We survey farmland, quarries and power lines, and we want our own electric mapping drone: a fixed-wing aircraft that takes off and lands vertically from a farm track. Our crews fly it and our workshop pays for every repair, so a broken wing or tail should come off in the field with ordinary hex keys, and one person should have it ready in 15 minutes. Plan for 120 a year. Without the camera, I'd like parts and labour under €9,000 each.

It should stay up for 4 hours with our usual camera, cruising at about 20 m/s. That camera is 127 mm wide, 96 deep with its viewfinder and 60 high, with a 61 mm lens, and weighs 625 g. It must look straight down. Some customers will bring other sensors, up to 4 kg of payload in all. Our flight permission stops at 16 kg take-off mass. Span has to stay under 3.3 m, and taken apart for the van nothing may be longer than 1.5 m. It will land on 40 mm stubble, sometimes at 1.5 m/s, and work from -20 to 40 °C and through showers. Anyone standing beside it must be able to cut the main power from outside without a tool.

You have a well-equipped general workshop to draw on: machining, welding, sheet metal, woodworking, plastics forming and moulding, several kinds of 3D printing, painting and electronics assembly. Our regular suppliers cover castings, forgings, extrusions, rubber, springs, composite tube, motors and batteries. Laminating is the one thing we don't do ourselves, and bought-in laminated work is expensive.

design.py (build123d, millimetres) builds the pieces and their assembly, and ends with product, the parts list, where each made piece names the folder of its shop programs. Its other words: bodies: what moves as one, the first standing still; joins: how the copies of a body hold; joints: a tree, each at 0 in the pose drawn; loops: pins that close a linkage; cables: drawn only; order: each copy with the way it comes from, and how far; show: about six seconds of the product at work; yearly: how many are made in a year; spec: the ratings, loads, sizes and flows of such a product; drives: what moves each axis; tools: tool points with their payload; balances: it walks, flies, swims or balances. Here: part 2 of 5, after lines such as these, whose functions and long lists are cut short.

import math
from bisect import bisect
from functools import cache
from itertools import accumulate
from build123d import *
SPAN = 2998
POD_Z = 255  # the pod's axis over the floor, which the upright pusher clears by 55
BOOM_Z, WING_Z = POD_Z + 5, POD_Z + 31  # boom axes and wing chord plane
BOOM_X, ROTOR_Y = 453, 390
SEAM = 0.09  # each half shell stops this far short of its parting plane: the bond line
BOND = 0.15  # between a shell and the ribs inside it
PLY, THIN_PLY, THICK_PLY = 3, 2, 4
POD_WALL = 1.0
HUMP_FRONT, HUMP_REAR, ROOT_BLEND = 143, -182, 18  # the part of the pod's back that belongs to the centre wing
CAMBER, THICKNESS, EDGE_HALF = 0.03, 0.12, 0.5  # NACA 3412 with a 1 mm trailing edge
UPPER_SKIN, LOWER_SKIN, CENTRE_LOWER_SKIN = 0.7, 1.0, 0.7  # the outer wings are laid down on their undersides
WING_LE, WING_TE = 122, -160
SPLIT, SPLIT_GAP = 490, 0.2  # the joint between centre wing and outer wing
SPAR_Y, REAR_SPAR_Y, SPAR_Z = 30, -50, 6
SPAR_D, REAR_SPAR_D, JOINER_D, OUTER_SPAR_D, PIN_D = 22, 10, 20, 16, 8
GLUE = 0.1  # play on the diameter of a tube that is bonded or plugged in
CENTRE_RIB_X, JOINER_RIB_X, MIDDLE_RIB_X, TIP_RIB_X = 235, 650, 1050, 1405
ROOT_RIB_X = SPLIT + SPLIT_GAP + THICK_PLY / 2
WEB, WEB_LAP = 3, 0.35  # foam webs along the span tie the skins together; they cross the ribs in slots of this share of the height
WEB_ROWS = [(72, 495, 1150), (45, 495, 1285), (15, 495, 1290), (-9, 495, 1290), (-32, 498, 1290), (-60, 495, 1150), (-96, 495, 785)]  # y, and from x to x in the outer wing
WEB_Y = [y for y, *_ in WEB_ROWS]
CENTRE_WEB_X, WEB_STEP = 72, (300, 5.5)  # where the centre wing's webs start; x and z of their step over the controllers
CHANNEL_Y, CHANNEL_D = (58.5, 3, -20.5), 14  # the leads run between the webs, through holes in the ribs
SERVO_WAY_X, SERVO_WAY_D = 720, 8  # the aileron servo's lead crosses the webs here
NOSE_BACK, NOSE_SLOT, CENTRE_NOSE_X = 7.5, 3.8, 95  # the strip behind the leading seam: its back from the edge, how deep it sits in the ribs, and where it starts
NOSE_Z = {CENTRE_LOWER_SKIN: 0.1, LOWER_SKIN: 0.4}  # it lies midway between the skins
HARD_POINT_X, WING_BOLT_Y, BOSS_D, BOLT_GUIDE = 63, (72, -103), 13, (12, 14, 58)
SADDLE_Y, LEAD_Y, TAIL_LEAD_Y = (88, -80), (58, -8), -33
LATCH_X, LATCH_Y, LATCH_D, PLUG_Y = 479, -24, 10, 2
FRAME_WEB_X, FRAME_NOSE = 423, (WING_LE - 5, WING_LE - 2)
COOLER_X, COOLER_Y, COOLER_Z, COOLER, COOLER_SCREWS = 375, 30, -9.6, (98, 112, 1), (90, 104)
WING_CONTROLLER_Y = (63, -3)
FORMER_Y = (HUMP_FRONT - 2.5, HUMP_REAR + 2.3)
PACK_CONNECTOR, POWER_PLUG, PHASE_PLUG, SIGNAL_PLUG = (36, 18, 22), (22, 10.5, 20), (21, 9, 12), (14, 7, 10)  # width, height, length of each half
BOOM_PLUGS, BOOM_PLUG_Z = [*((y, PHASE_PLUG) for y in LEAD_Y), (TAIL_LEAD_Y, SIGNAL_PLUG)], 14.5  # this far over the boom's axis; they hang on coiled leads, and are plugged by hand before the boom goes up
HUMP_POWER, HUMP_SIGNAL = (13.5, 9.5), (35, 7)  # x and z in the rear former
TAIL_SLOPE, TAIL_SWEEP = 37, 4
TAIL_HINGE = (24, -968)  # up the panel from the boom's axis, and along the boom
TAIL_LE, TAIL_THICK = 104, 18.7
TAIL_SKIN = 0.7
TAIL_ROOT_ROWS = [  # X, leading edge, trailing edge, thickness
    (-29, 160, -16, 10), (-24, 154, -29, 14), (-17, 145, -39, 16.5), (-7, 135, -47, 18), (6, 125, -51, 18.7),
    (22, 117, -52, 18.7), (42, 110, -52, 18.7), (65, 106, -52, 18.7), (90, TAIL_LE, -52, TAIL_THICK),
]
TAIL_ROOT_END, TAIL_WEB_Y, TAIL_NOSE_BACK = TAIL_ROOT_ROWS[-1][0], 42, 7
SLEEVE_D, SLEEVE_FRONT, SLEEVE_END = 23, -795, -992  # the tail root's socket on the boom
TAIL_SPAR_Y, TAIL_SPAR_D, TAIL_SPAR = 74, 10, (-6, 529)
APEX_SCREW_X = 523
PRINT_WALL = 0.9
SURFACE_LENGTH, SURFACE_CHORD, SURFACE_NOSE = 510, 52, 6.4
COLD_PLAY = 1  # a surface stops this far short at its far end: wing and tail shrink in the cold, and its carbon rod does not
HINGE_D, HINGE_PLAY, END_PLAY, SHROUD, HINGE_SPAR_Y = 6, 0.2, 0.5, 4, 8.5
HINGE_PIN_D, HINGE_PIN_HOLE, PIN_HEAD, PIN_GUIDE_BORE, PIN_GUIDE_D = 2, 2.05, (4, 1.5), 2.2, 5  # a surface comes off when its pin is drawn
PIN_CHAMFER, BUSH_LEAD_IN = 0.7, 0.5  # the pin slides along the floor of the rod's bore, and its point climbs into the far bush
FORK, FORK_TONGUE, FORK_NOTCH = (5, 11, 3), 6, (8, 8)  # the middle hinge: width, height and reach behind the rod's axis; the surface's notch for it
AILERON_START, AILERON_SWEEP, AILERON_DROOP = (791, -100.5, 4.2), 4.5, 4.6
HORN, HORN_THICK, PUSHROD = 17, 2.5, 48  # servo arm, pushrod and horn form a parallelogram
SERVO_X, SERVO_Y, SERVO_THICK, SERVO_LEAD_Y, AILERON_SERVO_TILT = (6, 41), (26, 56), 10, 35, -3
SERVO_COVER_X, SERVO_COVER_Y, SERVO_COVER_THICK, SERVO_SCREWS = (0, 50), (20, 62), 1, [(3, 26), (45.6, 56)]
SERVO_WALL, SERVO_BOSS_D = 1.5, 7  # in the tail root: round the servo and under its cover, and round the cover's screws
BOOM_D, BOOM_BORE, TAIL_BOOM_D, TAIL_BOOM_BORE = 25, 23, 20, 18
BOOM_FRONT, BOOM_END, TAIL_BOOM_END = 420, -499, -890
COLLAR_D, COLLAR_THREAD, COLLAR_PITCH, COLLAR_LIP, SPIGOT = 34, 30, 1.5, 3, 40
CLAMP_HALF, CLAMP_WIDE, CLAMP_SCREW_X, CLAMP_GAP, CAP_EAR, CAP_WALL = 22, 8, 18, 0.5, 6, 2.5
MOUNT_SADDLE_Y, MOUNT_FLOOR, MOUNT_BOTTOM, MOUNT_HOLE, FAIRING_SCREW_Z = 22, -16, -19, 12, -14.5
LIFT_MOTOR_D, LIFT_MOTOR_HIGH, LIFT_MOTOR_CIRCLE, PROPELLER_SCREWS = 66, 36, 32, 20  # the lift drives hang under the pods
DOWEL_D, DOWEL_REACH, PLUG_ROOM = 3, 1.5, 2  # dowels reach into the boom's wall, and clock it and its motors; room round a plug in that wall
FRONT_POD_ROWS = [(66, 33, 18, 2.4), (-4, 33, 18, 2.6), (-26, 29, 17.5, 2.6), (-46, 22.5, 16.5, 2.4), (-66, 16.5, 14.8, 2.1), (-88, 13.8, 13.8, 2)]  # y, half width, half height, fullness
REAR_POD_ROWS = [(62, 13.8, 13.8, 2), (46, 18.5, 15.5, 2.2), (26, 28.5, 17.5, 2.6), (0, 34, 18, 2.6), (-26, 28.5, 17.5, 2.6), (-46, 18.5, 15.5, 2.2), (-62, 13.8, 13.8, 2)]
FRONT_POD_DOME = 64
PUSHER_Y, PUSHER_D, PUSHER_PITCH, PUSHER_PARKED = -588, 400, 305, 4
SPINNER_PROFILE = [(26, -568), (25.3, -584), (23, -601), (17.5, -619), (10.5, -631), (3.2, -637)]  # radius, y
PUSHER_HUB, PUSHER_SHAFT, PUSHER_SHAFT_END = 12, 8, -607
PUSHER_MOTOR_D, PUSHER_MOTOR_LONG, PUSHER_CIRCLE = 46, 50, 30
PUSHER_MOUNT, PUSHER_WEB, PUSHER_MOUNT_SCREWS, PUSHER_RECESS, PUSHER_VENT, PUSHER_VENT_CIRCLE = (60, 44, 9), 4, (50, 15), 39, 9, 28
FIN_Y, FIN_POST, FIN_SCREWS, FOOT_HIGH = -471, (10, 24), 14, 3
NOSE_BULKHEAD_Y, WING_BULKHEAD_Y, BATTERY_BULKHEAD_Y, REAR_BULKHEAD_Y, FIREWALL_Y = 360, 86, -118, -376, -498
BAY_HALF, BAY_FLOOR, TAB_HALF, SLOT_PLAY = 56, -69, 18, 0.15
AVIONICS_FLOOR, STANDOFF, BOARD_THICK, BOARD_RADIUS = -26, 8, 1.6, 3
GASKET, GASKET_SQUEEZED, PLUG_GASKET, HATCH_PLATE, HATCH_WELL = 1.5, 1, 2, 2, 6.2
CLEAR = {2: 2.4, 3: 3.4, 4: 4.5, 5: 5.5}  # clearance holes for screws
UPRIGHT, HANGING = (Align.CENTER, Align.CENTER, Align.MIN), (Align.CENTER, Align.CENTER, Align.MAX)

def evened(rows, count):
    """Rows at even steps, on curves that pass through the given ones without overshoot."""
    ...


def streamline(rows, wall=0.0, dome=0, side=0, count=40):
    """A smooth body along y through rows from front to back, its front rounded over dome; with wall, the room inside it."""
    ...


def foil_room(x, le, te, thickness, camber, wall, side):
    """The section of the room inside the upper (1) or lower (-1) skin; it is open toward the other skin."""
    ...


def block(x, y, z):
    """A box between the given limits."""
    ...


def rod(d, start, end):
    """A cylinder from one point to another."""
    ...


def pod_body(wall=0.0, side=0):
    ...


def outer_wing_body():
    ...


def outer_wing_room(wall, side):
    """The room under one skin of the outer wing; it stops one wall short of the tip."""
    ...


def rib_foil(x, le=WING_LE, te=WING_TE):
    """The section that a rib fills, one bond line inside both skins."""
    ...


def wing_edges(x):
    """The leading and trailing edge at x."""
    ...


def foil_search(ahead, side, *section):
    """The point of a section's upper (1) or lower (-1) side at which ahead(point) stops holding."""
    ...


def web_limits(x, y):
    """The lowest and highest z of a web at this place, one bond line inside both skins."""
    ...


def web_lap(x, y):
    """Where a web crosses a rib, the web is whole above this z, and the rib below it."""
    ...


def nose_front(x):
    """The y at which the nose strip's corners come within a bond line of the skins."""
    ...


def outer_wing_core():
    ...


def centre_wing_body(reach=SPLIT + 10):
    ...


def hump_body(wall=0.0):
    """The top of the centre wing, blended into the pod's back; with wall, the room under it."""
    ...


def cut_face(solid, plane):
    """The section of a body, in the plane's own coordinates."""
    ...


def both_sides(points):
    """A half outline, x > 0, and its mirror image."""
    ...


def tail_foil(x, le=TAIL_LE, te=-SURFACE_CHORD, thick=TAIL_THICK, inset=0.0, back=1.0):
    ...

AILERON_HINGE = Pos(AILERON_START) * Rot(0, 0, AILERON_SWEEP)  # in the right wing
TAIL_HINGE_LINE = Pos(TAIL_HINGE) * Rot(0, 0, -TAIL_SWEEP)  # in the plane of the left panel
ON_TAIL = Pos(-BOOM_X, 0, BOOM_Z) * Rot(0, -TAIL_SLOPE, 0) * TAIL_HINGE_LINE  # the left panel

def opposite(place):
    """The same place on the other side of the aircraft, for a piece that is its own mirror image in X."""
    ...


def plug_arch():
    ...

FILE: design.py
def make_fin_socket():
    """Bonded between tray, firewall and belly; it takes the fin's side loads"""
    top = AVIONICS_FLOOR - PLY
    with BuildPart() as socket:
        add(block((-16, 16), (FIREWALL_Y + THICK_PLY / 2, FIN_Y + FIN_POST[1] / 2 + 4), (top - 30, top)))
        with BuildSketch(Plane.XY.offset(top)):
            with Locations((0, FIN_Y)):
                RectangleRounded(FIN_POST[0] + 0.3, FIN_POST[1] + 0.3, 4.15)
        extrude(amount=-30, mode=Mode.SUBTRACT)
        add(pod_body(POD_WALL + BOND, -1), mode=Mode.INTERSECT)
    return socket.part


def make_pusher_mount():
    """Origin on the firewall's rear face, +Z aft"""
    wide, high, deep = PUSHER_MOUNT
    with BuildPart() as mount:
        with BuildSketch():
            RectangleRounded(wide, high, 14)
        extrude(amount=deep)
        Cylinder(PUSHER_RECESS / 2, deep - PUSHER_WEB, align=(Align.CENTER, Align.CENTER, Align.MIN), mode=Mode.SUBTRACT)
        with BuildSketch():
            Circle(MOUNT_HOLE / 2)
            with PolarLocations(PUSHER_CIRCLE / 2, 4, 45):
                Circle(CLEAR[4] / 2)
            with PolarLocations(PUSHER_VENT_CIRCLE / 2, 4):
                Circle(PUSHER_VENT / 2)  # ways for the leads and the cooling air
            with GridLocations(*PUSHER_MOUNT_SCREWS, 2, 2):
                Circle(1.5)  # M3
        extrude(amount=deep, mode=Mode.SUBTRACT)
    return mount.part


PUSHER_BASE_Y = FIREWALL_Y - THICK_PLY / 2 - PUSHER_MOUNT[2]
PUSHER_FACE_Y = PUSHER_BASE_Y - PUSHER_MOTOR_LONG
SPINNER_R, SPINNER_Y = SPINNER_PROFILE[0]
BACKPLATE_DISC, BACKPLATE_LONG = PUSHER_FACE_Y - SPINNER_Y, PUSHER_FACE_Y - PUSHER_Y - PUSHER_HUB / 2
BACKPLATE_PROFILE = [  # radius, length from the motor's face
    (9, 0), (9, BACKPLATE_DISC - 4), (SPINNER_R, BACKPLATE_DISC - 4), (SPINNER_R, BACKPLATE_DISC), (SPINNER_R - 1.5, BACKPLATE_DISC),
    (SPINNER_R - 1.5, BACKPLATE_DISC + 1.5), (8, BACKPLATE_DISC + 1.5), (8, BACKPLATE_LONG),
]


def make_backplate():
    """Drives the propeller by friction and centres the spinner; +Z aft."""
    with BuildPart() as plate:
        with BuildSketch(Plane.XZ):
            Polygon(*BACKPLATE_PROFILE, (PUSHER_SHAFT / 2, BACKPLATE_LONG), (PUSHER_SHAFT / 2, 0), align=None)
        revolve(axis=Axis.Z)
    return plate.part


def make_spinner():
    """Origin at its base, +Z aft; one screw draws it onto the end of the shaft."""
    outer = [(r, SPINNER_Y - y) for r, y in SPINNER_PROFILE]
    seat, long = SPINNER_Y - PUSHER_SHAFT_END, outer[-1][1]
    inner = [*((r - 1.3, z) for r, z in outer[:3]), (outer[3][0] - 1.5, outer[3][1] - 0.3), (outer[4][0] - 1.5, outer[4][1] - 1), (4.5, long - 3.2)]
    with BuildPart() as spinner:
        with BuildSketch(Plane.XZ):
            with BuildLine():
                Spline(*outer)
                Spline(*inner)
                Line(outer[0], inner[0])
                Polyline(outer[-1], (outer[-1][0], seat + 6), (CLEAR[3] / 2, seat + 6), (CLEAR[3] / 2, seat), (4.5, seat), inner[-1])
            make_face()
        revolve(axis=Axis.Z)
        with BuildSketch(Plane.YZ):
            RectangleRounded(21, 2 * (SPINNER_Y - PUSHER_Y + 9), 6)
        extrude(amount=40, both=True, mode=Mode.SUBTRACT)  # slots for the blades
    return spinner.part


# ======================================================================== Centre wing


def centre_windows():
    """Where the hard points, boom frames and sockets pass through the centre wing's lower skin"""
    with BuildSketch() as holes:
        with Locations(both_sides([(HARD_POINT_X, y) for y in WING_BOLT_Y])):
            Circle(BOSS_D / 2 + 0.5)
        with Locations(both_sides([(COOLER_X, COOLER_Y)])):
            RectangleRounded(COOLER[0] + 1, COOLER[1] + 1, 4)
        with Locations(both_sides([(BOOM_X, y) for y in SADDLE_Y])):
            RectangleRounded(2 * CLAMP_HALF + 3, CLAMP_WIDE + 3, 2.5)
        for y, (long, wide, _) in BOOM_PLUGS:
            with Locations(both_sides([(BOOM_X, y)])):
                RectangleRounded(wide + 1, long + 1, 2)
        with Locations(both_sides([(LATCH_X, LATCH_Y)])):
            Circle(5.5)
    return holes.sketch


CENTRE_HALF = SPLIT - SPLIT_GAP


def make_centre_upper_skin():
    with BuildPart() as skin:
        add(hump_body())
        add(block((-CENTRE_HALF, CENTRE_HALF), (HUMP_REAR, HUMP_FRONT), (SEAM, 60)), mode=Mode.INTERSECT)
        add(hump_body(UPPER_SKIN), mode=Mode.SUBTRACT)
    return skin.part


def make_centre_lower_skin():
    with BuildPart() as skin:
        add(centre_wing_body())
        add(block((-CENTRE_HALF, CENTRE_HALF), (-200, 200), (-30, -SEAM)), mode=Mode.INTERSECT)
        extrude(Face(foil_room(-SPLIT, WING_LE, WING_TE, THICKNESS, CAMBER, CENTRE_LOWER_SKIN, -1)), amount=2 * SPLIT, dir=(1, 0, 0), mode=Mode.SUBTRACT)
        extrude(centre_windows(), amount=-20, mode=Mode.SUBTRACT)
    return skin.part


def nose_cut(outline, z):
    """What a rib's nose gives up to the strip behind the leading seam: its tip, and a slot."""
    with BuildSketch() as nose:
        with Locations((outline.bounding_box().max.X + UPPER_SKIN + BOND - NOSE_BACK - 0.1, z)):
            Rectangle(20, THICK_PLY + SLOT_PLAY, align=(Align.MIN, Align.CENTER))
            with Locations((NOSE_SLOT, 0)):
                Rectangle(20, 40, align=(Align.MIN, Align.CENTER))
    return nose.sketch


def web_slots(x, webs):
    """The slots in which the webs at these y drop into the rib at x."""
    with BuildSketch() as slots:
        with Locations([(y, web_lap(x, y)) for y in webs]):
            Rectangle(WEB + SLOT_PLAY, 30, align=(Align.CENTER, Align.MIN))
    return slots.sketch


def centre_rib_outline():
    """A rib of the centre wing with its holes for the spars."""
    with BuildSketch() as outline:
        add(Plane.YZ.to_local_coords(Face(rib_foil(0))))
        for y, d in ((SPAR_Y, SPAR_D), (REAR_SPAR_Y, REAR_SPAR_D)):
            with Locations((y, SPAR_Z)):
                Circle((d + GLUE) / 2, mode=Mode.SUBTRACT)
    return outline.sketch


def make_centre_rib():
    outline = centre_rib_outline()
    with BuildPart() as rib:
        with BuildSketch(Plane.YZ):
            add(outline)
            add(nose_cut(outline, NOSE_Z[CENTRE_LOWER_SKIN]), mode=Mode.SUBTRACT)
            add(web_slots(CENTRE_RIB_X, WEB_Y), mode=Mode.SUBTRACT)
            with Locations([(y, SPAR_Z) for y in CHANNEL_Y]):
                Circle(CHANNEL_D / 2, mode=Mode.SUBTRACT)
        extrude(amount=THIN_PLY / 2, both=True)
    return rib.part


def centre_web(k):
    """Counted from the front; bonded to both skins from the hard point to the boom frame"""
    y = WEB_Y[k]
    low, high = web_limits(0, y)
    with BuildPart() as web:
        with BuildSketch(Plane.XZ):
            with Locations((CENTRE_WEB_X, low)):
                Rectangle(FRAME_WEB_X - 1 - CENTRE_WEB_X, high - low, align=Align.MIN)
            with Locations((CENTRE_RIB_X, web_lap(CENTRE_RIB_X, y))):
                Rectangle(THIN_PLY + SLOT_PLAY, 40, align=(Align.CENTER, Align.MAX), mode=Mode.SUBTRACT)
            if abs(y - COOLER_Y) < COOLER[1] / 2:
                with Locations(WEB_STEP):
                    Rectangle(2 * COOLER[0], 40, align=(Align.MIN, Align.MAX), mode=Mode.SUBTRACT)
        extrude(amount=WEB / 2, both=True)
    return web.part


def make_centre_web_a():
    return centre_web(0)


def make_centre_web_b():
    return centre_web(1)


def make_centre_web_c():
    return centre_web(2)


def make_centre_web_d():
    return centre_web(3)


def make_centre_web_e():
    return centre_web(4)


def make_centre_web_f():
    return centre_web(5)


def make_centre_web_g():
    return centre_web(6)


def make_centre_nose_strip():
    """Both skins are bedded on it in thickened glue, which fills the nose and laps their seam"""
    with BuildPart() as strip:
        with BuildSketch():
            with Locations((CENTRE_NOSE_X, WING_LE - NOSE_BACK)):
                Rectangle(FRAME_WEB_X - 1 - BOND - CENTRE_NOSE_X, nose_front(0) - WING_LE + NOSE_BACK, align=Align.MIN)
        extrude(amount=THICK_PLY / 2, both=True)
    return strip.part


BOSS_BOTTOM = POD_Z + THICK_PLY / 2 - WING_Z


def make_hard_point():
    """The rib that carries the pod: its bosses stand on the seam rail"""
    with BuildPart() as rib:
        with BuildSketch(Plane.YZ):
            add(centre_rib_outline())
            with Locations((-13, 7.5)):
                SlotOverall(46, 16, mode=Mode.SUBTRACT)
            with Locations((CHANNEL_Y[0] - 4, SPAR_Z + 3)):
                Circle(CHANNEL_D / 2, mode=Mode.SUBTRACT)
        extrude(amount=2.5, both=True)
        with BuildSketch(Plane.XY.offset(BOSS_BOTTOM)):
            with Locations([(0, y) for y in WING_BOLT_Y]):
                Circle(BOSS_D / 2)
        extrude(amount=9 - BOSS_BOTTOM)
        with BuildSketch(Plane.XY.offset(BOSS_BOTTOM)):
            with Locations([(0, y) for y in WING_BOLT_Y]):
                Circle(3)  # heat-set inserts M5
        extrude(amount=12, mode=Mode.SUBTRACT)
    return rib.part


SADDLE_TOP = BOOM_D / 2 + 3.5
PAD_BOTTOM = BOOM_Z + SADDLE_TOP - WING_Z
LATCH_SEAT, MATED = -5, BOOM_Z + BOOM_PLUG_Z - WING_Z


def make_right_boom_frame():
    """End rib of the centre wing, seats of the boom saddles, and rim of the controllers' bay"""
    inside = Solid.extrude(Face(rib_foil(FRAME_WEB_X)), (CENTRE_HALF - 1 - FRAME_WEB_X, 0, 0))
    with BuildPart() as frame:
        for y in SADDLE_Y:
            add(inside & block((FRAME_WEB_X, SPLIT), (y - 4, y + 4), (-20, 7)))
        add(inside & block((FRAME_WEB_X, SPLIT), FRAME_NOSE, (-20, 20)))  # backs the leading seam where the nose strip ends
        for y in (y + way * ((size[0] + SLOT_PLAY) / 2 + 1) for y, size in BOOM_PLUGS for way in (1, -1)):
            add(inside & block((FRAME_WEB_X, SPLIT), (y - 1, y + 1), (-20, 0)))
        for y, (long, wide, deep) in BOOM_PLUGS:  # between two of these bars each socket is bonded in a well, against a ledge
            add(inside & block((BOOM_X - wide / 2 - 2, BOOM_X + wide / 2 + 2), (y - long / 2 - 2, y + long / 2 + 2), (-20, MATED + deep + 1.5)))
            with Locations((BOOM_X, y, MATED + deep)):
                Box(wide + SLOT_PLAY, long + SLOT_PLAY, 20, align=HANGING, mode=Mode.SUBTRACT)
                Box(wide - 3, long - 3, 10, mode=Mode.SUBTRACT)
        with BuildSketch(Plane.YZ.offset(FRAME_WEB_X)):
            add(centre_rib_outline())
            with Locations((WING_CONTROLLER_Y[0], 5), (WING_CONTROLLER_Y[1] - 9, 5)):
                SlotOverall(34, 18, mode=Mode.SUBTRACT)
        extrude(amount=1, both=True)
        with BuildSketch(Plane.YZ.offset(CENTRE_HALF)):
            add(centre_rib_outline())
            with Locations((PLUG_Y, SPAR_Z)):
                Rectangle(SIGNAL_PLUG[0] + SLOT_PLAY, SIGNAL_PLUG[1] + SLOT_PLAY, mode=Mode.SUBTRACT)
            with Locations((62, 8)):
                SlotOverall(32, 18, mode=Mode.SUBTRACT)
        extrude(amount=-2.5)
        add(block((LATCH_X - 7, CENTRE_HALF), (LATCH_Y - 7.5, LATCH_Y + 7.5), (LATCH_SEAT, SPAR_Z + 7.5)))
        with BuildSketch(Plane.XY.offset(PAD_BOTTOM)):
            with Locations([(BOOM_X, y) for y in SADDLE_Y]):
                RectangleRounded(2 * CLAMP_HALF + 2, CLAMP_WIDE + 2, 2)
        extrude(amount=11)
        with BuildSketch(Plane.XY.offset(COOLER_Z)):
            with Locations((COOLER_X, COOLER_Y)):
                RectangleRounded(*COOLER[:2], 4)
                RectangleRounded(COOLER[0] - 8, COOLER[1] - 8, 2, mode=Mode.SUBTRACT)
        extrude(amount=4.2)
        with BuildSketch(Plane.XY.offset(COOLER_Z)):
            with Locations((COOLER_X, COOLER_Y)), GridLocations(*COOLER_SCREWS, 2, 2):
                Circle(3.5)
        extrude(amount=10.5)
        with BuildSketch(Plane.XY.offset(COOLER_Z)):
            with Locations((COOLER_X, COOLER_Y)), GridLocations(*COOLER_SCREWS, 2, 2):
                Circle(1.15)
        extrude(amount=9.5, mode=Mode.SUBTRACT)
        with BuildSketch(Plane.XY.offset(PAD_BOTTOM)):
            with Locations([(BOOM_X + s * CLAMP_SCREW_X, y) for y in SADDLE_Y for s in (1, -1)]):
                Circle(2)  # heat-set inserts M3
        extrude(amount=9.5, mode=Mode.SUBTRACT)
        with BuildSketch(Plane.YZ.offset(LATCH_X - 8)):
            with Locations((LATCH_Y, SPAR_Z)):
                SlotOverall(LATCH_D + 1, LATCH_D + 0.3)
        extrude(amount=SPLIT - LATCH_X + 8, mode=Mode.SUBTRACT)
        add(rod(CLEAR[4], (LATCH_X, LATCH_Y, LATCH_SEAT), (LATCH_X, LATCH_Y, 20)), mode=Mode.SUBTRACT)
        add(rod(8, (LATCH_X, LATCH_Y, LATCH_SEAT), (LATCH_X, LATCH_Y, -20)), mode=Mode.SUBTRACT)
    return frame.part


def make_left_boom_frame():
    return mirror(make_right_boom_frame(), Plane.YZ)


def make_cooling_plate():
    """Closes the controllers' bay and gives their heat to the air"""
    with BuildPart() as plate:
        with BuildSketch():
            RectangleRounded(*COOLER[:2], 4)
            with GridLocations(*COOLER_SCREWS, 2, 2):
                Circle(1.6, mode=Mode.SUBTRACT)
        extrude(amount=-COOLER[2])
    return plate.part


def former_outline(y):
    with BuildSketch() as outline:
        add(cut_face(pod_body(UPPER_SKIN + BOND, 1).moved(Pos(0, 0, POD_Z - WING_Z)), Plane.XZ.offset(-y + PLY / 2)))
        Rectangle(240, 60, align=(Align.CENTER, Align.MIN), mode=Mode.INTERSECT)
    return outline.sketch


def make_front_former():
    with BuildPart() as former:
        with BuildSketch(Plane.XZ):
            add(former_outline(FORMER_Y[0]))
            with Locations(both_sides([(30, 13)])):
                SlotOverall(50, 14, mode=Mode.SUBTRACT)
        extrude(amount=PLY / 2, both=True)
    return former.part


def make_plug_gasket():
    """On the rear former, round the plugs; the avionics hatch's front wall squeezes it by 30%"""
    with BuildPart() as gasket:
        with BuildSketch(Plane.XZ):
            add(cut_face(pod_body(POD_WALL + 0.8, 1).moved(Pos(0, 0, POD_Z - WING_Z)), Plane.XZ.offset(-HUMP_REAR)))
            Rectangle(240, 60, align=(Align.CENTER, Align.MIN), mode=Mode.INTERSECT)
            add(plug_arch(), mode=Mode.SUBTRACT)
        extrude(amount=PLUG_GASKET, dir=(0, -1, 0))
    return gasket.part


def make_rear_former():
    """Carries the plugs between pod and wing."""
    with BuildPart() as former:
        with BuildSketch(Plane.XZ):
            add(former_outline(FORMER_Y[1]))
            for at, (wide, high, _) in ((HUMP_POWER, POWER_PLUG), (HUMP_SIGNAL, SIGNAL_PLUG)):
                with Locations(both_sides([at])):
                    Rectangle(wide + SLOT_PLAY, high + SLOT_PLAY, mode=Mode.SUBTRACT)
        extrude(amount=PLY / 2, both=True)
    return former.part


# ======================================================================== Outer wings


def aileron_bay(horn=False):
    with BuildSketch() as bay:
        with Locations((SURFACE_LENGTH / 2, SHROUD - 50)):
            RectangleRounded(SURFACE_LENGTH + 2 * END_PLAY, 100, 1.6)
        if horn:
            with Locations((2.5 - END_PLAY, 0)):
                RectangleRounded(5, 2 * HINGE_SPAR_Y - THIN_PLY, 1.6)
    return bay.sketch.moved(Pos(*AILERON_START[:2]) * Rot(0, 0, AILERON_SWEEP))


def servo_window():
    with BuildSketch() as window:
        with Locations((sum(SERVO_COVER_X) / 2, sum(SERVO_COVER_Y) / 2 + 0.3)):
            RectangleRounded(SERVO_COVER_X[1] - SERVO_COVER_X[0] + 1, SERVO_COVER_Y[1] - SERVO_COVER_Y[0] + 1.4, 2)
    return window.sketch.moved(Pos(*AILERON_START[:2]) * Rot(0, 0, AILERON_SWEEP)).moved(Pos(0, -0.6))


def make_right_upper_skin():
    with BuildPart() as skin:
        add(outer_wing_body())
        add(block((SPLIT + SPLIT_GAP, SPAN), (-200, 200), (SEAM, 40)), mode=Mode.INTERSECT)
        add(outer_wing_room(UPPER_SKIN, 1), mode=Mode.SUBTRACT)
        extrude(aileron_bay(), amount=30, mode=Mode.SUBTRACT)
    return skin.part


def make_right_lower_skin():
    with BuildPart() as skin:
        add(outer_wing_body())
        add(block((SPLIT + SPLIT_GAP, SPAN), (-200, 200), (-40, -SEAM)), mode=Mode.INTERSECT)
        add(outer_wing_room(LOWER_SKIN, -1), mode=Mode.SUBTRACT)
        extrude(aileron_bay(horn=True), amount=-30, mode=Mode.SUBTRACT)
        extrude(servo_window(), amount=-30, mode=Mode.SUBTRACT)
    return skin.part


def make_left_upper_skin():
    return mirror(make_right_upper_skin(), Plane.YZ)


def make_left_lower_skin():
    return mirror(make_right_lower_skin(), Plane.YZ)


def outer_rib_outline(x, thickness):
    section = cut_face(outer_wing_core(), Plane.YZ.offset(x + thickness / 2))
    with BuildSketch() as outline:
        add(section)
        if x < TIP_RIB_X:
            add(nose_cut(section, NOSE_Z[LOWER_SKIN]), mode=Mode.SUBTRACT)
    return outline.sketch


def webs_at(x):
    return [y for y, start, end in WEB_ROWS if start < x < end]


def hinge_y(x, ahead=0.0):
    """The y at x of a line that runs this far ahead of the aileron's hinge."""
    sweep = math.radians(AILERON_SWEEP)
    return AILERON_START[1] + (x - AILERON_START[0]) * math.tan(sweep) + ahead / math.cos(sweep)


def hinge_x(y, along):
    """The x at y of a line that stands square to the aileron's hinge, this far along it."""
    sweep = math.radians(AILERON_SWEEP)
    return AILERON_START[0] - (y - AILERON_START[1]) * math.tan(sweep) + along / math.cos(sweep)


def pin_slot():
    """The locating pin is bonded in it while the wing is plugged on, which sets its distance from the joiner."""
    with BuildSketch() as slot:
        with Locations((REAR_SPAR_Y, SPAR_Z)):
            SlotOverall(PIN_D + 1, PIN_D + GLUE)
    return slot.sketch


def make_root_rib():
    with BuildPart() as rib:
        with BuildSketch(Plane.YZ):
            add(outer_rib_outline(ROOT_RIB_X, THICK_PLY))
            add(pin_slot(), mode=Mode.SUBTRACT)
            for y, d in ((SPAR_Y, JOINER_D), (LATCH_Y, LATCH_D)):
                with Locations((y, SPAR_Z)):
                    Circle((d + GLUE) / 2, mode=Mode.SUBTRACT)
            with Locations((PLUG_Y, SPAR_Z)):
                Rectangle(SIGNAL_PLUG[0] + SLOT_PLAY, SIGNAL_PLUG[1] + SLOT_PLAY, mode=Mode.SUBTRACT)
            with Locations((74, 4)):
                SlotOverall(50, 16, mode=Mode.SUBTRACT)
            with Locations((hinge_y(ROOT_RIB_X, 6), 0)):
                Rectangle(40, 40, align=(Align.MAX, Align.CENTER), mode=Mode.SUBTRACT)  # pliers reach the aileron pin's head here
        extrude(amount=THICK_PLY / 2, both=True)
    return rib.part


def make_joiner_rib():
    with BuildPart() as rib:
        with BuildSketch(Plane.YZ):
            add(outer_rib_outline(JOINER_RIB_X, THIN_PLY))
            add(pin_slot(), mode=Mode.SUBTRACT)
            with Locations((SPAR_Y, SPAR_Z)):
                Circle((JOINER_D + GLUE) / 2, mode=Mode.SUBTRACT)
            add(web_slots(JOINER_RIB_X, WEB_Y), mode=Mode.SUBTRACT)
            with Locations([(y, SPAR_Z) for y in CHANNEL_Y]):
                Circle(CHANNEL_D / 2, mode=Mode.SUBTRACT)
            with Locations((hinge_y(JOINER_RIB_X), AILERON_START[2])):
                SlotOverall(PIN_GUIDE_D + 0.4, PIN_GUIDE_D + GLUE, mode=Mode.SUBTRACT)
        extrude(amount=THIN_PLY / 2, both=True)
    return rib.part


def hinge_to_wing(x):
    """A point of the aileron's hinge line, in the wing."""
    return (AILERON_HINGE * Pos(x, 0, 0)).position


def make_middle_rib():
    with BuildPart() as rib:
        with BuildSketch(Plane.YZ):
            add(outer_rib_outline(MIDDLE_RIB_X, THIN_PLY))
            with Locations((hinge_y(MIDDLE_RIB_X + THIN_PLY / 2, HINGE_SPAR_Y + THIN_PLY / 2), 0)):
                Rectangle(200, 80, align=(Align.MAX, Align.CENTER), mode=Mode.SUBTRACT)
            add(web_slots(MIDDLE_RIB_X, webs_at(MIDDLE_RIB_X)), mode=Mode.SUBTRACT)
            with Locations((SPAR_Y, SPAR_Z)):
                Circle((OUTER_SPAR_D + GLUE) / 2, mode=Mode.SUBTRACT)
            with Locations([(y, SPAR_Z) for y in CHANNEL_Y]):
                Circle(CHANNEL_D / 2, mode=Mode.SUBTRACT)
        extrude(amount=THIN_PLY / 2, both=True)
    return rib.part


def make_tip_rib():
    with BuildPart() as rib:
        with BuildSketch(Plane.YZ):
            add(outer_rib_outline(TIP_RIB_X, THIN_PLY))
            with Locations((-2, 4)):
                SlotOverall(56, 7, mode=Mode.SUBTRACT)
        extrude(amount=THIN_PLY / 2, both=True)
    return rib.part


HINGE_RIB_X = (-END_PLAY - PLY / 2, SURFACE_LENGTH + END_PLAY + PLY / 2)


def hinge_rib(x, inner):
    """Stands square to the hinge line, and holds the aileron's pin in a drilled hole; origin on that line."""
    plane = Plane(hinge_to_wing(x + PLY / 2), (AILERON_HINGE * Rot(0, 0, 90)).x_axis.direction, AILERON_HINGE.x_axis.direction)
    across = lambda y: (y - hinge_to_wing(x).Y) / math.cos(math.radians(AILERON_SWEEP))
    section = cut_face(outer_wing_core(), plane)
    with BuildPart() as rib:
        with BuildSketch(Plane.YZ):
            add(section)
            add(nose_cut(section, NOSE_Z[LOWER_SKIN] - AILERON_START[2]), mode=Mode.SUBTRACT)
            Circle(HINGE_PIN_HOLE / 2, mode=Mode.SUBTRACT)
            with Locations((across(SPAR_Y), SPAR_Z - AILERON_START[2])):
                SlotOverall(OUTER_SPAR_D + 0.5, OUTER_SPAR_D + GLUE, mode=Mode.SUBTRACT)
            with Locations([(across(y), 2) for y in CHANNEL_Y[1:]]):
                Circle(CHANNEL_D / 2 - (1 if inner else 2.5), mode=Mode.SUBTRACT)
            if inner:
                with Locations([(across(y), web_lap(AILERON_START[0], y) - AILERON_START[2]) for y in webs_at(AILERON_START[0])]):
                    Rectangle(WEB + 0.4, 30, align=(Align.CENTER, Align.MIN), mode=Mode.SUBTRACT)
                with Locations((SERVO_LEAD_Y, SERVO_LEAD_Y * math.sin(math.radians(AILERON_SERVO_TILT)))):
                    Circle(3, mode=Mode.SUBTRACT)
        extrude(amount=PLY / 2, both=True)
    return rib.part


def make_inner_hinge_rib():
    return hinge_rib(HINGE_RIB_X[0], inner=True)


def make_outer_hinge_rib():
    return hinge_rib(HINGE_RIB_X[1], inner=False)


def spots_between(start, end):
    """Places along the span through which a long edge is drawn."""
    return [start + (end - start) * k / 16 for k in range(17)]


def outer_web(k):
    """Counted from the front; bonded to both skins"""
    y, start, end = WEB_ROWS[k]
    limits = [(x, *web_limits(x, y)) for x in spots_between(start, end)]
    lower, upper = [(x, low) for x, low, _ in limits], [(x, high) for x, _, high in limits]
    crossings = [(JOINER_RIB_X, JOINER_RIB_X, THIN_PLY + SLOT_PLAY), (AILERON_START[0], hinge_x(y, HINGE_RIB_X[0]), PLY + 0.4), (MIDDLE_RIB_X, MIDDLE_RIB_X, THIN_PLY + SLOT_PLAY)]
    with BuildPart() as web:
        with BuildSketch(Plane.XZ):
            with BuildLine():
                Spline(*lower)
                Spline(*upper)
                Line(lower[0], upper[0])
                Line(lower[-1], upper[-1])
            make_face()
            for station, x, wide in crossings:
                if y in webs_at(station):
                    with Locations((x, web_lap(station, y))):
                        Rectangle(wide, 40, align=(Align.CENTER, Align.MAX), mode=Mode.SUBTRACT)
            if hinge_y(SERVO_WAY_X, SERVO_LEAD_Y) < y < PLUG_Y:
                with Locations((SERVO_WAY_X, SPAR_Z)):
                    Circle(SERVO_WAY_D / 2, mode=Mode.SUBTRACT)
            if SERVO_COVER_Y[0] < y - AILERON_START[1] < SERVO_COVER_Y[1]:
                with Locations((hinge_x(y, HINGE_RIB_X[0]), web_lap(AILERON_START[0], y))):
                    Rectangle(SERVO_COVER_X[1] + 4, 40, align=(Align.MIN, Align.MAX), mode=Mode.SUBTRACT)  # over the servo's bay
        extrude(amount=WEB / 2, both=True)
    return web.part


def make_outer_web_a():
    return outer_web(0)


def make_outer_web_b():
    return outer_web(1)


def make_outer_web_c():
    return outer_web(2)


def make_outer_web_d():
    return outer_web(3)


def make_outer_web_e():
    return outer_web(4)


def make_outer_web_f():
    return outer_web(5)


def make_outer_web_g():
    return outer_web(6)


def make_outer_nose_strip():
    """Follows the leading edge from the root to the tip rib, and backs the skins' seam"""
    spots = spots_between(SPLIT + SPLIT_GAP, TIP_RIB_X - THIN_PLY / 2)
    front, back = [(x, nose_front(x)) for x in spots], [(x, wing_edges(x)[0] - NOSE_BACK) for x in spots]
    with BuildPart() as strip:
        with BuildSketch():
            with BuildLine():
                Spline(*front)
                Spline(*back)
                Line(front[0], back[0])
                Line(front[-1], back[-1])
            make_face()
        extrude(amount=THICK_PLY / 2, both=True)
    return strip.part


def make_aileron_spar():
    """Closes the wing ahead of the aileron; origin at half its thickness, HINGE_SPAR_Y ahead of the hinge line."""
    behind = AILERON_HINGE * Pos(0, HINGE_SPAR_Y - THIN_PLY / 2, 0) * Rot(90, 0, 0)
    with BuildPart() as spar:
        with BuildSketch(Plane.XZ):
            add(cut_face(outer_wing_core(), Plane(behind)))
            with Locations((SURFACE_LENGTH / 2, 0)):
                Rectangle(SURFACE_LENGTH + 2 * END_PLAY, 60, mode=Mode.INTERSECT)
            with Locations((FORK_X, 0)):
                Rectangle(FORK[0] + SLOT_PLAY, FORK_TONGUE + SLOT_PLAY, mode=Mode.SUBTRACT)
        extrude(amount=THIN_PLY / 2, both=True)
    return spar.part


LATCH_NOSE, LATCH_FLANGE_D, LATCH_FLANGE = 6, 16, 2
LATCH_SHOULDER = ROOT_RIB_X + THICK_PLY / 2 - LATCH_X


def make_wing_latch():
    """Set in the root rib; a screw from below holds it in the boom frame. Origin at that screw, +Z outboard"""
    with BuildPart() as latch:
        with BuildSketch(Plane.XZ):
            Polygon(
                (0, -LATCH_NOSE), (LATCH_D / 2 - 1, -LATCH_NOSE), (LATCH_D / 2, 1 - LATCH_NOSE), (LATCH_D / 2, LATCH_SHOULDER), (LATCH_FLANGE_D / 2, LATCH_SHOULDER),
                (LATCH_FLANGE_D / 2, LATCH_SHOULDER + LATCH_FLANGE), (0, LATCH_SHOULDER + LATCH_FLANGE), align=None,
            )
        revolve(axis=Axis.Z)
        Cylinder(2, 2 * LATCH_D, rotation=(0, 90, 0), mode=Mode.SUBTRACT)  # M4
    return latch.part

# ======================================================================== Controls


def servo_pocket():
    """The room for a servo, its arm, its lead and the screws of its cover, measured from the hinge line."""
    floor = -SERVO_THICK / 2
    with BuildPart() as pocket:
        add(block((SERVO_X[0] - 0.15, SERVO_X[1] + 0.15), (SERVO_Y[0] - 0.15, SERVO_Y[1] + 0.15), (floor - 1, -floor)))
        add(block((-END_PLAY, SERVO_X[0]), (PUSHROD - 9, PUSHROD + 8), (floor - 1, -floor)))
        add(rod(6, (-28, SERVO_LEAD_Y, 0), (SERVO_X[0], SERVO_LEAD_Y, 0)))
        for x, y in SERVO_SCREWS:
            add(rod(1.7, (x, y, floor - 1), (x, y, floor + 7)))
    return pocket.part


def make_right_servo_bay():
    """Bonded to the inner hinge rib"""
    with BuildPart() as bay:
        add(block((-END_PLAY, SERVO_COVER_X[1]), (SERVO_COVER_Y[0] + 2, SERVO_COVER_Y[1] - 2), (-SERVO_THICK / 2, SERVO_THICK / 2 + 1.2)))
        add(servo_pocket(), mode=Mode.SUBTRACT)
    return bay.part


def make_left_servo_bay():
    return mirror(make_right_servo_bay(), Plane.YZ)


def make_servo_cover():
    with BuildPart() as cover:
        with BuildSketch():
            with Locations((sum(SERVO_COVER_X) / 2, sum(SERVO_COVER_Y) / 2)):
                RectangleRounded(SERVO_COVER_X[1] - SERVO_COVER_X[0], SERVO_COVER_Y[1] - SERVO_COVER_Y[0], 2)
            with Locations((0, PUSHROD)):
                RectangleRounded(2 * HORN_THICK + 2, 16, 1, mode=Mode.SUBTRACT)
            with Locations(SERVO_SCREWS):
                Circle(1.2, mode=Mode.SUBTRACT)
        extrude(amount=SERVO_COVER_THICK / 2, both=True)
    return cover.part


SURFACE_LEAN = math.asin((SURFACE_NOSE - EDGE_HALF) / SURFACE_CHORD)


def surface_section():
    """Round about the hinge, then straight to the trailing edge."""
    touch = (-SURFACE_NOSE * math.sin(SURFACE_LEAN), SURFACE_NOSE * math.cos(SURFACE_LEAN))
    with BuildSketch() as outline:
        with BuildLine():
            ThreePointArc(touch, (SURFACE_NOSE, 0), (touch[0], -touch[1]))
            Polyline(touch, (-SURFACE_CHORD, EDGE_HALF), (-SURFACE_CHORD, -EDGE_HALF), (touch[0], -touch[1]))
        make_face()
        Circle((HINGE_D + GLUE) / 2, mode=Mode.SUBTRACT)
    return outline.sketch


ROD_LENGTH = SURFACE_LENGTH - COLD_PLAY
CORE_LENGTH = ROD_LENGTH - HORN_THICK
FORK_X = HORN_THICK + (CORE_LENGTH + COLD_PLAY) / 2


def fork_notch():
    with BuildSketch() as notch:
        RectangleRounded(FORK_NOTCH[0], 2 * FORK_NOTCH[1], 1.6)
    return notch.sketch


def make_control_surface():
    with BuildPart() as core:
        with BuildSketch(Plane.YZ):
            add(surface_section())
        extrude(amount=CORE_LENGTH / 2, both=True)
        extrude(fork_notch().moved(Rot(-math.degrees(SURFACE_LEAN), 0, 0)), amount=2 * SURFACE_NOSE, both=True, mode=Mode.SUBTRACT)
    return core.part


def make_hinge_fork():
    """The middle hinge: its tongue is bonded in the hinge spar, and the surface's rod lies between its jaws; origin on the hinge line"""
    wide, high, reach = FORK
    spar, gap = HINGE_SPAR_Y - THIN_PLY / 2, HINGE_D + HINGE_PLAY
    with BuildPart() as fork:
        with BuildSketch(Plane.YZ) as outline:
            with Locations((spar, 0)):
                Rectangle(spar + reach, high, align=(Align.MAX, Align.CENTER))
                Rectangle(2 * THIN_PLY, FORK_TONGUE, align=(Align.MIN, Align.CENTER))
            SlotCenterPoint((-reach, 0), (0, 0), gap, mode=Mode.SUBTRACT)
            chamfer(outline.vertices().group_by(Axis.X)[0], 0.6)
        extrude(amount=wide / 2, both=True)
    return fork.part


AILERON_PIN = (-300, SURFACE_LENGTH + 6)  # along the hinge line, from under the head to the tip
PIN_GUIDE = (AILERON_PIN[0], -END_PLAY - PLY)
RUDDERVATOR_PIN = (SURFACE_LENGTH + END_PLAY + PLY, -END_PLAY - PLY - 0.5)


def hinge_pin(ends):
    """Origin under its head."""
    with BuildPart() as pin:
        Cylinder(HINGE_PIN_D / 2, abs(ends[1] - ends[0]), align=HANGING)
        chamfer(pin.edges().sort_by(Axis.Z)[0], PIN_CHAMFER)
        Cylinder(PIN_HEAD[0] / 2, PIN_HEAD[1], align=UPRIGHT)
    return pin.part


def make_aileron_pin():
    """Goes in from the wing's root through a guide tube; the centre wing's end rib shuts it in"""
    return hinge_pin(AILERON_PIN)


def make_ruddervator_pin():
    """Goes in from the panel's upper end; the apex shuts it in"""
    return hinge_pin(RUDDERVATOR_PIN)


def make_horn():
    """The end rib of a control surface."""
    with BuildPart() as horn:
        with BuildSketch(Plane.YZ):
            add(surface_section())
            Polygon((3.5, -3.5), (-16, -3.5), (-2.9, -HORN - 1.9), (3.5, -HORN), align=None)
            with Locations((0, -HORN)):
                Circle(3.5)
                Circle(1, mode=Mode.SUBTRACT)  # M2
            with Locations((-40, 0)):
                Rectangle(40, 20, align=(Align.MAX, Align.CENTER), mode=Mode.SUBTRACT)
        extrude(amount=HORN_THICK / 2, both=True)
    return horn.part


# ======================================================================== Booms


def make_clamp_cap():
    """Its screws take 0.25 N m: a pair of caps then holds 8 N m about the boom."""
    with BuildPart() as cap:
        with BuildSketch(Plane.XZ) as outline:
            Circle(BOOM_D / 2 + CAP_WALL)
            Rectangle(2 * CLAMP_HALF, 2 * CAP_EAR)
            fillet([v for v in outline.vertices() if abs(v.Y - CAP_EAR) < 0.01 and abs(v.X) < CLAMP_HALF - 1], 2.5)
            Circle(BOOM_D / 2, mode=Mode.SUBTRACT)
            with Locations((0, CLAMP_GAP)):
                Rectangle(60, 40, align=(Align.CENTER, Align.MAX), mode=Mode.SUBTRACT)
        extrude(amount=CLAMP_WIDE / 2, both=True)
        with Locations(both_sides([(CLAMP_SCREW_X, 0)])):
            Cylinder(CLEAR[3] / 2, 40, mode=Mode.SUBTRACT)
    return cap.part


def make_boom_saddle():
    with BuildPart() as saddle:
        with BuildSketch(Plane.XZ):
            with Locations((0, CLAMP_GAP)):
                Rectangle(2 * CLAMP_HALF, SADDLE_TOP - CLAMP_GAP, align=(Align.CENTER, Align.MIN))
            Circle(BOOM_D / 2, mode=Mode.SUBTRACT)
        extrude(amount=CLAMP_WIDE / 2, both=True)
        with Locations(both_sides([(CLAMP_SCREW_X, 0)])):
            Cylinder(CLEAR[3] / 2, 40, mode=Mode.SUBTRACT)
        Cylinder(DOWEL_D / 2, 40, mode=Mode.SUBTRACT)  # H7; the front saddles take a dowel
    return saddle.part


MOUNT_LONG = 2 * MOUNT_SADDLE_Y + CLAMP_WIDE
CAP_THREAD, SIDE_THREAD = 7.5, 6  # depths
FAIRING_SCREWS = [(1, MOUNT_SADDLE_Y), (-1, -MOUNT_SADDLE_Y)]  # side, y


def make_motor_mount():
    """Origin on the boom's axis over the motor."""
    with BuildPart() as mount:
        with BuildSketch(Plane.XY.offset(MOUNT_BOTTOM)):
            RectangleRounded(2 * CLAMP_HALF, MOUNT_LONG, 1)
        extrude(amount=-MOUNT_BOTTOM - CLAMP_GAP)
        with BuildSketch(Plane.XY.offset(MOUNT_FLOOR)):
            Rectangle(60, 2 * MOUNT_SADDLE_Y - CLAMP_WIDE)
        extrude(amount=20, mode=Mode.SUBTRACT)
        Cylinder(BOOM_D / 2, 80, rotation=(90, 0, 0), mode=Mode.SUBTRACT)
        with BuildSketch(Plane.XY.offset(MOUNT_BOTTOM)):
            Circle(MOUNT_HOLE / 2)
            with PolarLocations(LIFT_MOTOR_CIRCLE / 2, 4, 45):
                Circle(CLEAR[4] / 2)
        extrude(amount=5, mode=Mode.SUBTRACT)
        with BuildSketch(Plane.XY.offset(-CLAMP_GAP)):
            with GridLocations(2 * CLAMP_SCREW_X, 2 * MOUNT_SADDLE_Y, 2, 2):
                Circle(1.5)  # M3
        extrude(amount=-CAP_THREAD, mode=Mode.SUBTRACT)
        with Locations((0, MOUNT_SADDLE_Y)):
            Cylinder(DOWEL_D / 2, 40, mode=Mode.SUBTRACT)  # H7
        for side, y in FAIRING_SCREWS:
            add(rod(3, (side * CLAMP_HALF, y, FAIRING_SCREW_Z), (side * (CLAMP_HALF - SIDE_THREAD), y, FAIRING_SCREW_Z)), mode=Mode.SUBTRACT)  # M3
    return mount.part


FAIRING_SEAT = CLAMP_HALF + 1.8


def fairing(rows, dome):
    """A teardrop that drops over the motor mount; it is open below for the motor and its cooling air."""
    rows = [(y, half, high, high + 3 * (half - 13.8) / 20, n, n) for y, half, high, n in rows]
    with BuildPart() as shell:
        add(streamline(rows, 0, dome, count=18))
        add(streamline(rows, PRINT_WALL, dome, count=18), mode=Mode.SUBTRACT)
        for side, y in FAIRING_SCREWS:
            add(rod(8.5, (side * (CLAMP_HALF - 1), y, FAIRING_SCREW_Z), (side * FAIRING_SEAT, y, FAIRING_SCREW_Z)))
            add(rod(6.4, (side * FAIRING_SEAT, y, FAIRING_SCREW_Z), (side * 40, y, FAIRING_SCREW_Z)), mode=Mode.SUBTRACT)
            add(rod(CLEAR[3], (0, y, FAIRING_SCREW_Z), (side * 40, y, FAIRING_SCREW_Z)), mode=Mode.SUBTRACT)
        add(block((-CLAMP_HALF - 0.05, CLAMP_HALF + 0.05), (-MOUNT_LONG / 2 - 0.5, MOUNT_LONG / 2 + 0.5), (-30, 0)), mode=Mode.SUBTRACT)
        add(block((-BOOM_D / 2 - 0.3, BOOM_D / 2 + 0.3), (-100, MOUNT_LONG / 2 + 6 if dome else 100), (-30, 0)), mode=Mode.SUBTRACT)
        add(block((-40, 40), (-100, 100), (-30, MOUNT_BOTTOM + 0.5)), mode=Mode.SUBTRACT)
    return shell.part


def make_front_fairing():
    return fairing(FRONT_POD_ROWS, FRONT_POD_DOME)


def make_rear_fairing():
    return fairing(REAR_POD_ROWS, 0)


# The collar's pieces are measured aft from the lift boom's end, as (radius, z).
FLANGE_END = 2 * COLLAR_LIP
SOCKET_FRONT, SOCKET_NECK, SOCKET_THREAD, NUT_FRONT, NUT_END, SPIGOT_END = -38, -15.5, -11, -15, 11, 13
SPIGOT_D = BOOM_BORE - 0.1
RING, RING_Z = (23, 1.5), 8.5  # an O-ring in the nut's lip drags on the spigot, so that the nut can't shake loose
RING_SEAT = SPIGOT_D / 2 + 0.8 * RING[1]
RING_LEAD_IN = (0.5, 1.5)  # deep and long: the ring climbs it onto the spigot each time that the tail is fitted
SOCKET_OUTSIDE = [
    (14, SOCKET_FRONT), (COLLAR_D / 2 - 0.5, SOCKET_FRONT + 12), (COLLAR_D / 2 - 0.5, SOCKET_NECK), (13.8, SOCKET_NECK), (13.8, SOCKET_THREAD - 1.2),
    (COLLAR_THREAD / 2, SOCKET_THREAD), (COLLAR_THREAD / 2, COLLAR_LIP - 1.2), (13.8, COLLAR_LIP),
]
SOCKET_INSIDE = [((BOOM_D + GLUE) / 2 + 0.4, SOCKET_FRONT), ((BOOM_D + GLUE) / 2, SOCKET_FRONT + 0.4), ((BOOM_D + GLUE) / 2, 0), (BOOM_BORE / 2, 0), (BOOM_BORE / 2, COLLAR_LIP - 0.5), (BOOM_BORE / 2 + 0.5, COLLAR_LIP)]
SPIGOT_OUTSIDE = [
    (SPIGOT_D / 2 - 0.5, -SPIGOT), (SPIGOT_D / 2, 1 - SPIGOT), (SPIGOT_D / 2, COLLAR_LIP), (13.7, COLLAR_LIP), (13.7, FLANGE_END), (SPIGOT_D / 2, FLANGE_END),
    (SPIGOT_D / 2, SPIGOT_END - RING_LEAD_IN[1]), (SPIGOT_D / 2 - RING_LEAD_IN[0], SPIGOT_END),
]
NUT_OUTSIDE = [(COLLAR_D / 2 - 0.5, NUT_FRONT), (COLLAR_D / 2, NUT_FRONT + 0.5), (COLLAR_D / 2, NUT_END - 1.5), (COLLAR_D / 2 - 1.5, NUT_END)]
NUT_INSIDE = [(COLLAR_THREAD / 2, NUT_FRONT), (COLLAR_THREAD / 2, 2), (15.2, 2), (15.2, FLANGE_END), (11.7, FLANGE_END), (11.7, RING_Z - 1), (RING_SEAT, RING_Z - 1), (RING_SEAT, RING_Z + 1), (11.7, RING_Z + 1), (11.7, NUT_END)]


def turned(outside, inside):
    with BuildPart() as piece:
        with BuildSketch(Plane.XZ):
            Polygon(*outside, *inside[::-1], align=None)
        revolve(axis=Axis.Z)
    return piece.part


def make_collar_socket():
    """Bonded on the lift boom; thread M30 x 1.5."""
    return turned(SOCKET_OUTSIDE, SOCKET_INSIDE)


def make_tail_spigot():
    """Bonded on the tail boom; it slides into the lift boom"""
    return turned(SPIGOT_OUTSIDE, [((TAIL_BOOM_D + GLUE) / 2, -SPIGOT), ((TAIL_BOOM_D + GLUE) / 2, SPIGOT_END)])


def make_collar_nut():
    """Draws the spigot's flange against the socket; thread M30 x 1.5."""
    return turned(NUT_OUTSIDE, NUT_INSIDE)


# ======================================================================== Tail

TAIL_END = SURFACE_LENGTH + END_PLAY + PLY  # outer face of the end rib
TAIL_SKIN_X = (TAIL_ROOT_END + 0.2, TAIL_END - 0.1)
TAIL_BAY = (TAIL_END - PLY - TAIL_ROOT_END) / 2 - THIN_PLY  # from rib to rib
TAIL_RIB_X = [TAIL_ROOT_END + THIN_PLY / 2 + k * (TAIL_BAY + THIN_PLY) for k in (0, 1)]


def make_left_tail_root():
    """Sweeps the panel into its boom, and holds the servo, the spar and the lower end of the hinge pin."""
    rows = evened(TAIL_ROOT_ROWS, 12)
    boom = TAIL_HINGE_LINE.inverse()
    along = lambda d, y0, y1: rod(d, (0, y0, 0), (0, y1, 0)).moved(boom)
    hollow = Solid.make_loft([tail_foil(x, le - 1, te, thick, PRINT_WALL, 0.88) for x, le, te, thick in rows[1:]])
    hollow &= block((-16, TAIL_ROOT_END - 1.2), (-60, 200), (-20, 20))
    hollow -= [
        block((-2, 100), (-60, HINGE_SPAR_Y), (-20, 20)), block((-6, HORN_THICK + 5), (-5, HINGE_SPAR_Y + 2), (-20, 20)),
        block((-2, SERVO_COVER_X[1] + SERVO_WALL), (SERVO_COVER_Y[0] - SERVO_WALL, SERVO_COVER_Y[1] + SERVO_WALL), (-20, SERVO_WALL - SERVO_THICK / 2)),
        block((-2, SERVO_X[1] + SERVO_WALL), (SERVO_Y[0] - SERVO_WALL, SERVO_Y[1] + SERVO_WALL), (-20, 20)), *(rod(SERVO_BOSS_D, (x, y, -20), (x, y, 20)) for x, y in SERVO_SCREWS),
        rod(TAIL_SPAR_D + 2.2, (-20, TAIL_SPAR_Y, 0), (100, TAIL_SPAR_Y, 0)), along(SLEEVE_D - 0.6, SLEEVE_FRONT, TAIL_BOOM_END - 2), along(TAIL_BOOM_BORE - 2, TAIL_BOOM_END, SLEEVE_END + 46),
    ]
    with BuildPart() as root:
        with BuildSketch():
            with BuildLine():
                Polyline((0, SLEEVE_END), (0, SLEEVE_FRONT), (SLEEVE_D / 2 - 0.6, SLEEVE_FRONT), (SLEEVE_D / 2, SLEEVE_FRONT - 20), (SLEEVE_D / 2, TAIL_BOOM_END))
                Spline((SLEEVE_D / 2, TAIL_BOOM_END), (8.5, SLEEVE_END + 42), (1.5, SLEEVE_END), tangents=((0, -1), (-0.3, -1)))
                Line((1.5, SLEEVE_END), (0, SLEEVE_END))
            make_face()
        sleeve = revolve(axis=Axis.Y, mode=Mode.PRIVATE)
        add(sleeve.moved(boom))
        add(Solid.make_loft([tail_foil(*row) for row in rows]))
        add(hollow, mode=Mode.SUBTRACT)
        add(along(TAIL_BOOM_D + GLUE, SLEEVE_FRONT, TAIL_BOOM_END), mode=Mode.SUBTRACT)
        add(along(TAIL_BOOM_BORE - 4, TAIL_BOOM_END, SLEEVE_END + 48), mode=Mode.SUBTRACT)
        add(block((-END_PLAY, 100), (-60, SHROUD), (-20, 20)), mode=Mode.SUBTRACT)
        add(rod(2 * SURFACE_NOSE + 1.6, (-END_PLAY, 0, 0), (100, 0, 0)), mode=Mode.SUBTRACT)
        add(block((-END_PLAY, HORN_THICK + 4), (0, HINGE_SPAR_Y + 1), (-20, -3)), mode=Mode.SUBTRACT)  # the horn swings here
        add(rod(HINGE_PIN_HOLE, (RUDDERVATOR_PIN[1] - 0.5, 0, 0), (0, 0, 0)), mode=Mode.SUBTRACT)
        add(rod(TAIL_SPAR_D + GLUE, (TAIL_SPAR[0], TAIL_SPAR_Y, 0), (100, TAIL_SPAR_Y, 0)), mode=Mode.SUBTRACT)
        add(servo_pocket(), mode=Mode.SUBTRACT)
        add(block((-END_PLAY, SERVO_COVER_X[1] + 0.3), (SERVO_COVER_Y[0] - 0.3, SERVO_COVER_Y[1] + 0.3), (-20, -SERVO_THICK / 2)), mode=Mode.SUBTRACT)
        with BuildSketch(Plane.YZ.offset(TAIL_ROOT_END - 3)):
            with Locations((40, 0), (91, 0)):
                Circle(4)  # these let the powder out
        extrude(amount=5, mode=Mode.SUBTRACT)
    return root.part


def make_right_tail_root():
    return mirror(make_left_tail_root(), Plane.YZ)


def tail_skin_body(reach):
    return Solid.extrude(Face(tail_foil(-reach)), (2 * reach, 0, 0))


def make_tail_skin():
    """The section is symmetric, so one piece serves above and below on both panels."""
    half = (TAIL_SKIN_X[1] - TAIL_SKIN_X[0]) / 2
    chord = TAIL_LE + SURFACE_CHORD
    with BuildPart() as skin:
        add(tail_skin_body(half))
        add(block((-SPAN, SPAN), (SHROUD, 200), (SEAM, 20)), mode=Mode.INTERSECT)
        extrude(Face(foil_room(-half - 1, TAIL_LE, -SURFACE_CHORD, TAIL_THICK / chord, 0, TAIL_SKIN, 1)), amount=2 * half + 2, dir=(1, 0, 0), mode=Mode.SUBTRACT)
    return skin.part


def tail_rib_outline(end):
    with BuildSketch() as outline:
        add(Plane.YZ.to_local_coords(Face(tail_foil(0, inset=TAIL_SKIN + BOND, back=0.85))))
        with Locations((end, 0)):
            Rectangle(200, 40, align=(Align.MAX, Align.CENTER), mode=Mode.SUBTRACT)
        with Locations((TAIL_SPAR_Y, 0)):
            Circle((TAIL_SPAR_D + GLUE) / 2, mode=Mode.SUBTRACT)
        with Locations((TAIL_LE - TAIL_NOSE_BACK, 0)):
            Rectangle(20, PLY + SLOT_PLAY, align=(Align.MIN, Align.CENTER), mode=Mode.SUBTRACT)
            with Locations((NOSE_SLOT, 0)):
                Rectangle(20, 40, align=(Align.MIN, Align.CENTER), mode=Mode.SUBTRACT)
        with Locations((TAIL_WEB_Y, 0)):
            SlotOverall(40, 8, mode=Mode.SUBTRACT)
    return outline.sketch


def make_tail_rib():
    with BuildPart() as rib:
        with BuildSketch(Plane.YZ):
            add(tail_rib_outline(HINGE_SPAR_Y + THIN_PLY / 2))
        extrude(amount=THIN_PLY / 2, both=True)
    return rib.part


def make_tail_end_rib():
    with BuildPart() as rib:
        with BuildSketch(Plane.YZ):
            add(tail_rib_outline(-20))
            Circle(HINGE_PIN_HOLE / 2, mode=Mode.SUBTRACT)
        extrude(amount=PLY / 2, both=True)
    return rib.part


TAIL_CORE = (TAIL_LE + SURFACE_CHORD, TAIL_THICK / (TAIL_LE + SURFACE_CHORD), 0, TAIL_SKIN + BOND)  # chord, thickness, camber and inset


def make_tail_web():
    """Ties the skins together from rib to rib, and sits snug between them"""
    half = foil_search(lambda p: TAIL_LE + p.Y > TAIL_WEB_Y - WEB / 2, 1, *TAIL_CORE).Z + BOND
    with BuildPart() as web:
        with BuildSketch(Plane.XZ):
            Rectangle(TAIL_BAY, 2 * half)
        extrude(amount=WEB / 2, both=True)
    return web.part


def make_tail_nose_strip():
    """Backs the skins' seam"""
    front = foil_search(lambda p: p.Z < PLY / 2, 1, *TAIL_CORE).Y
    with BuildPart() as strip:
        with BuildSketch():
            Rectangle(TAIL_END - TAIL_ROOT_END, TAIL_NOSE_BACK + front, align=(Align.CENTER, Align.MIN))
        extrude(amount=PLY / 2, both=True)
    return strip.part


TAIL_WEB_X, TAIL_WEB_HIGH = (TAIL_ROOT_END, SURFACE_LENGTH + END_PLAY), 12.5


def make_tail_hinge_spar():
    with BuildPart() as spar:
        with BuildSketch(Plane.XZ):
            Rectangle(TAIL_WEB_X[1] - TAIL_WEB_X[0], TAIL_WEB_HIGH)
            with Locations((FORK_X - sum(TAIL_WEB_X) / 2, 0)):
                Rectangle(FORK[0] + SLOT_PLAY, FORK_TONGUE + SLOT_PLAY, mode=Mode.SUBTRACT)
        extrude(amount=THIN_PLY / 2, both=True)
    return spar.part


SPAR_PLUG_D, SPAR_PLUG_HALF = TAIL_SPAR_D - 2 - GLUE, TAIL_SPAR[1] - APEX_SCREW_X


def make_spar_plug():
    """Bonded in the tail spar's upper end; it gives the apex screw its thread"""
    with BuildPart() as plug:
        Cylinder(SPAR_PLUG_D / 2, 2 * SPAR_PLUG_HALF)
        chamfer(plug.edges().sort_by(Axis.Z)[0], 0.5)
        Cylinder(1.5, 2 * SPAR_PLUG_D, rotation=(90, 0, 0), mode=Mode.SUBTRACT)  # M3
    return plug.part


APEX_AT = Pos(0, 0, BOOM_Z + BOOM_X * math.tan(math.radians(TAIL_SLOPE)))


def make_apex():
    """The band where the panels meet; each spar plugs into it and is locked by a screw. Origin over the product's."""
    left = APEX_AT.inverse() * ON_TAIL
    sides = (left, opposite(left))
    ridge = (left * Pos(BOOM_X / math.cos(math.radians(TAIL_SLOPE)) - TAIL_HINGE[0], 0, 0)).position.Y - 0.5

    def arch(inset, back, past):
        ends = [tail_foil(way * (TAIL_END + 0.1 - past), inset=inset, back=back).moved(place) for way, place in zip((1, -1), sides)]
        return Solid.make_loft([ends[0], tail_foil(0, inset=inset, back=back).moved(Pos(0, ridge, -8)), ends[1]])

    outside = arch(0, 1, 0)
    with BuildPart() as apex:
        add(outside)
        solid = [block((-60, 60), (ridge + y + back, ridge + y + front), (-60, 20)) for y, back, front in ((TAIL_SPAR_Y, -10, 12), (0, -40, 6))]
        add(arch(PRINT_WALL + 0.3, 0.8, 1) - solid, mode=Mode.SUBTRACT)
        for way, place in zip((1, -1), sides):
            at = lambda x, z=0: (way * x, TAIL_SPAR_Y, z)
            add(rod(TAIL_SPAR_D + 0.2, at(TAIL_END - 1), at(TAIL_SPAR[1] + 0.5)).moved(place), mode=Mode.SUBTRACT)
            add(rod(PIN_HEAD[0] + 0.8, (way * (TAIL_END - 1), 0, 0), (way * (TAIL_END + PIN_HEAD[1] + 0.3), 0, 0)).moved(place), mode=Mode.SUBTRACT)
            add(rod(6.2, at(APEX_SCREW_X, -20), at(APEX_SCREW_X, -7)).moved(place), mode=Mode.SUBTRACT)
            add(rod(CLEAR[3], at(APEX_SCREW_X, -7), at(APEX_SCREW_X)).moved(place), mode=Mode.SUBTRACT)
    return apex.part
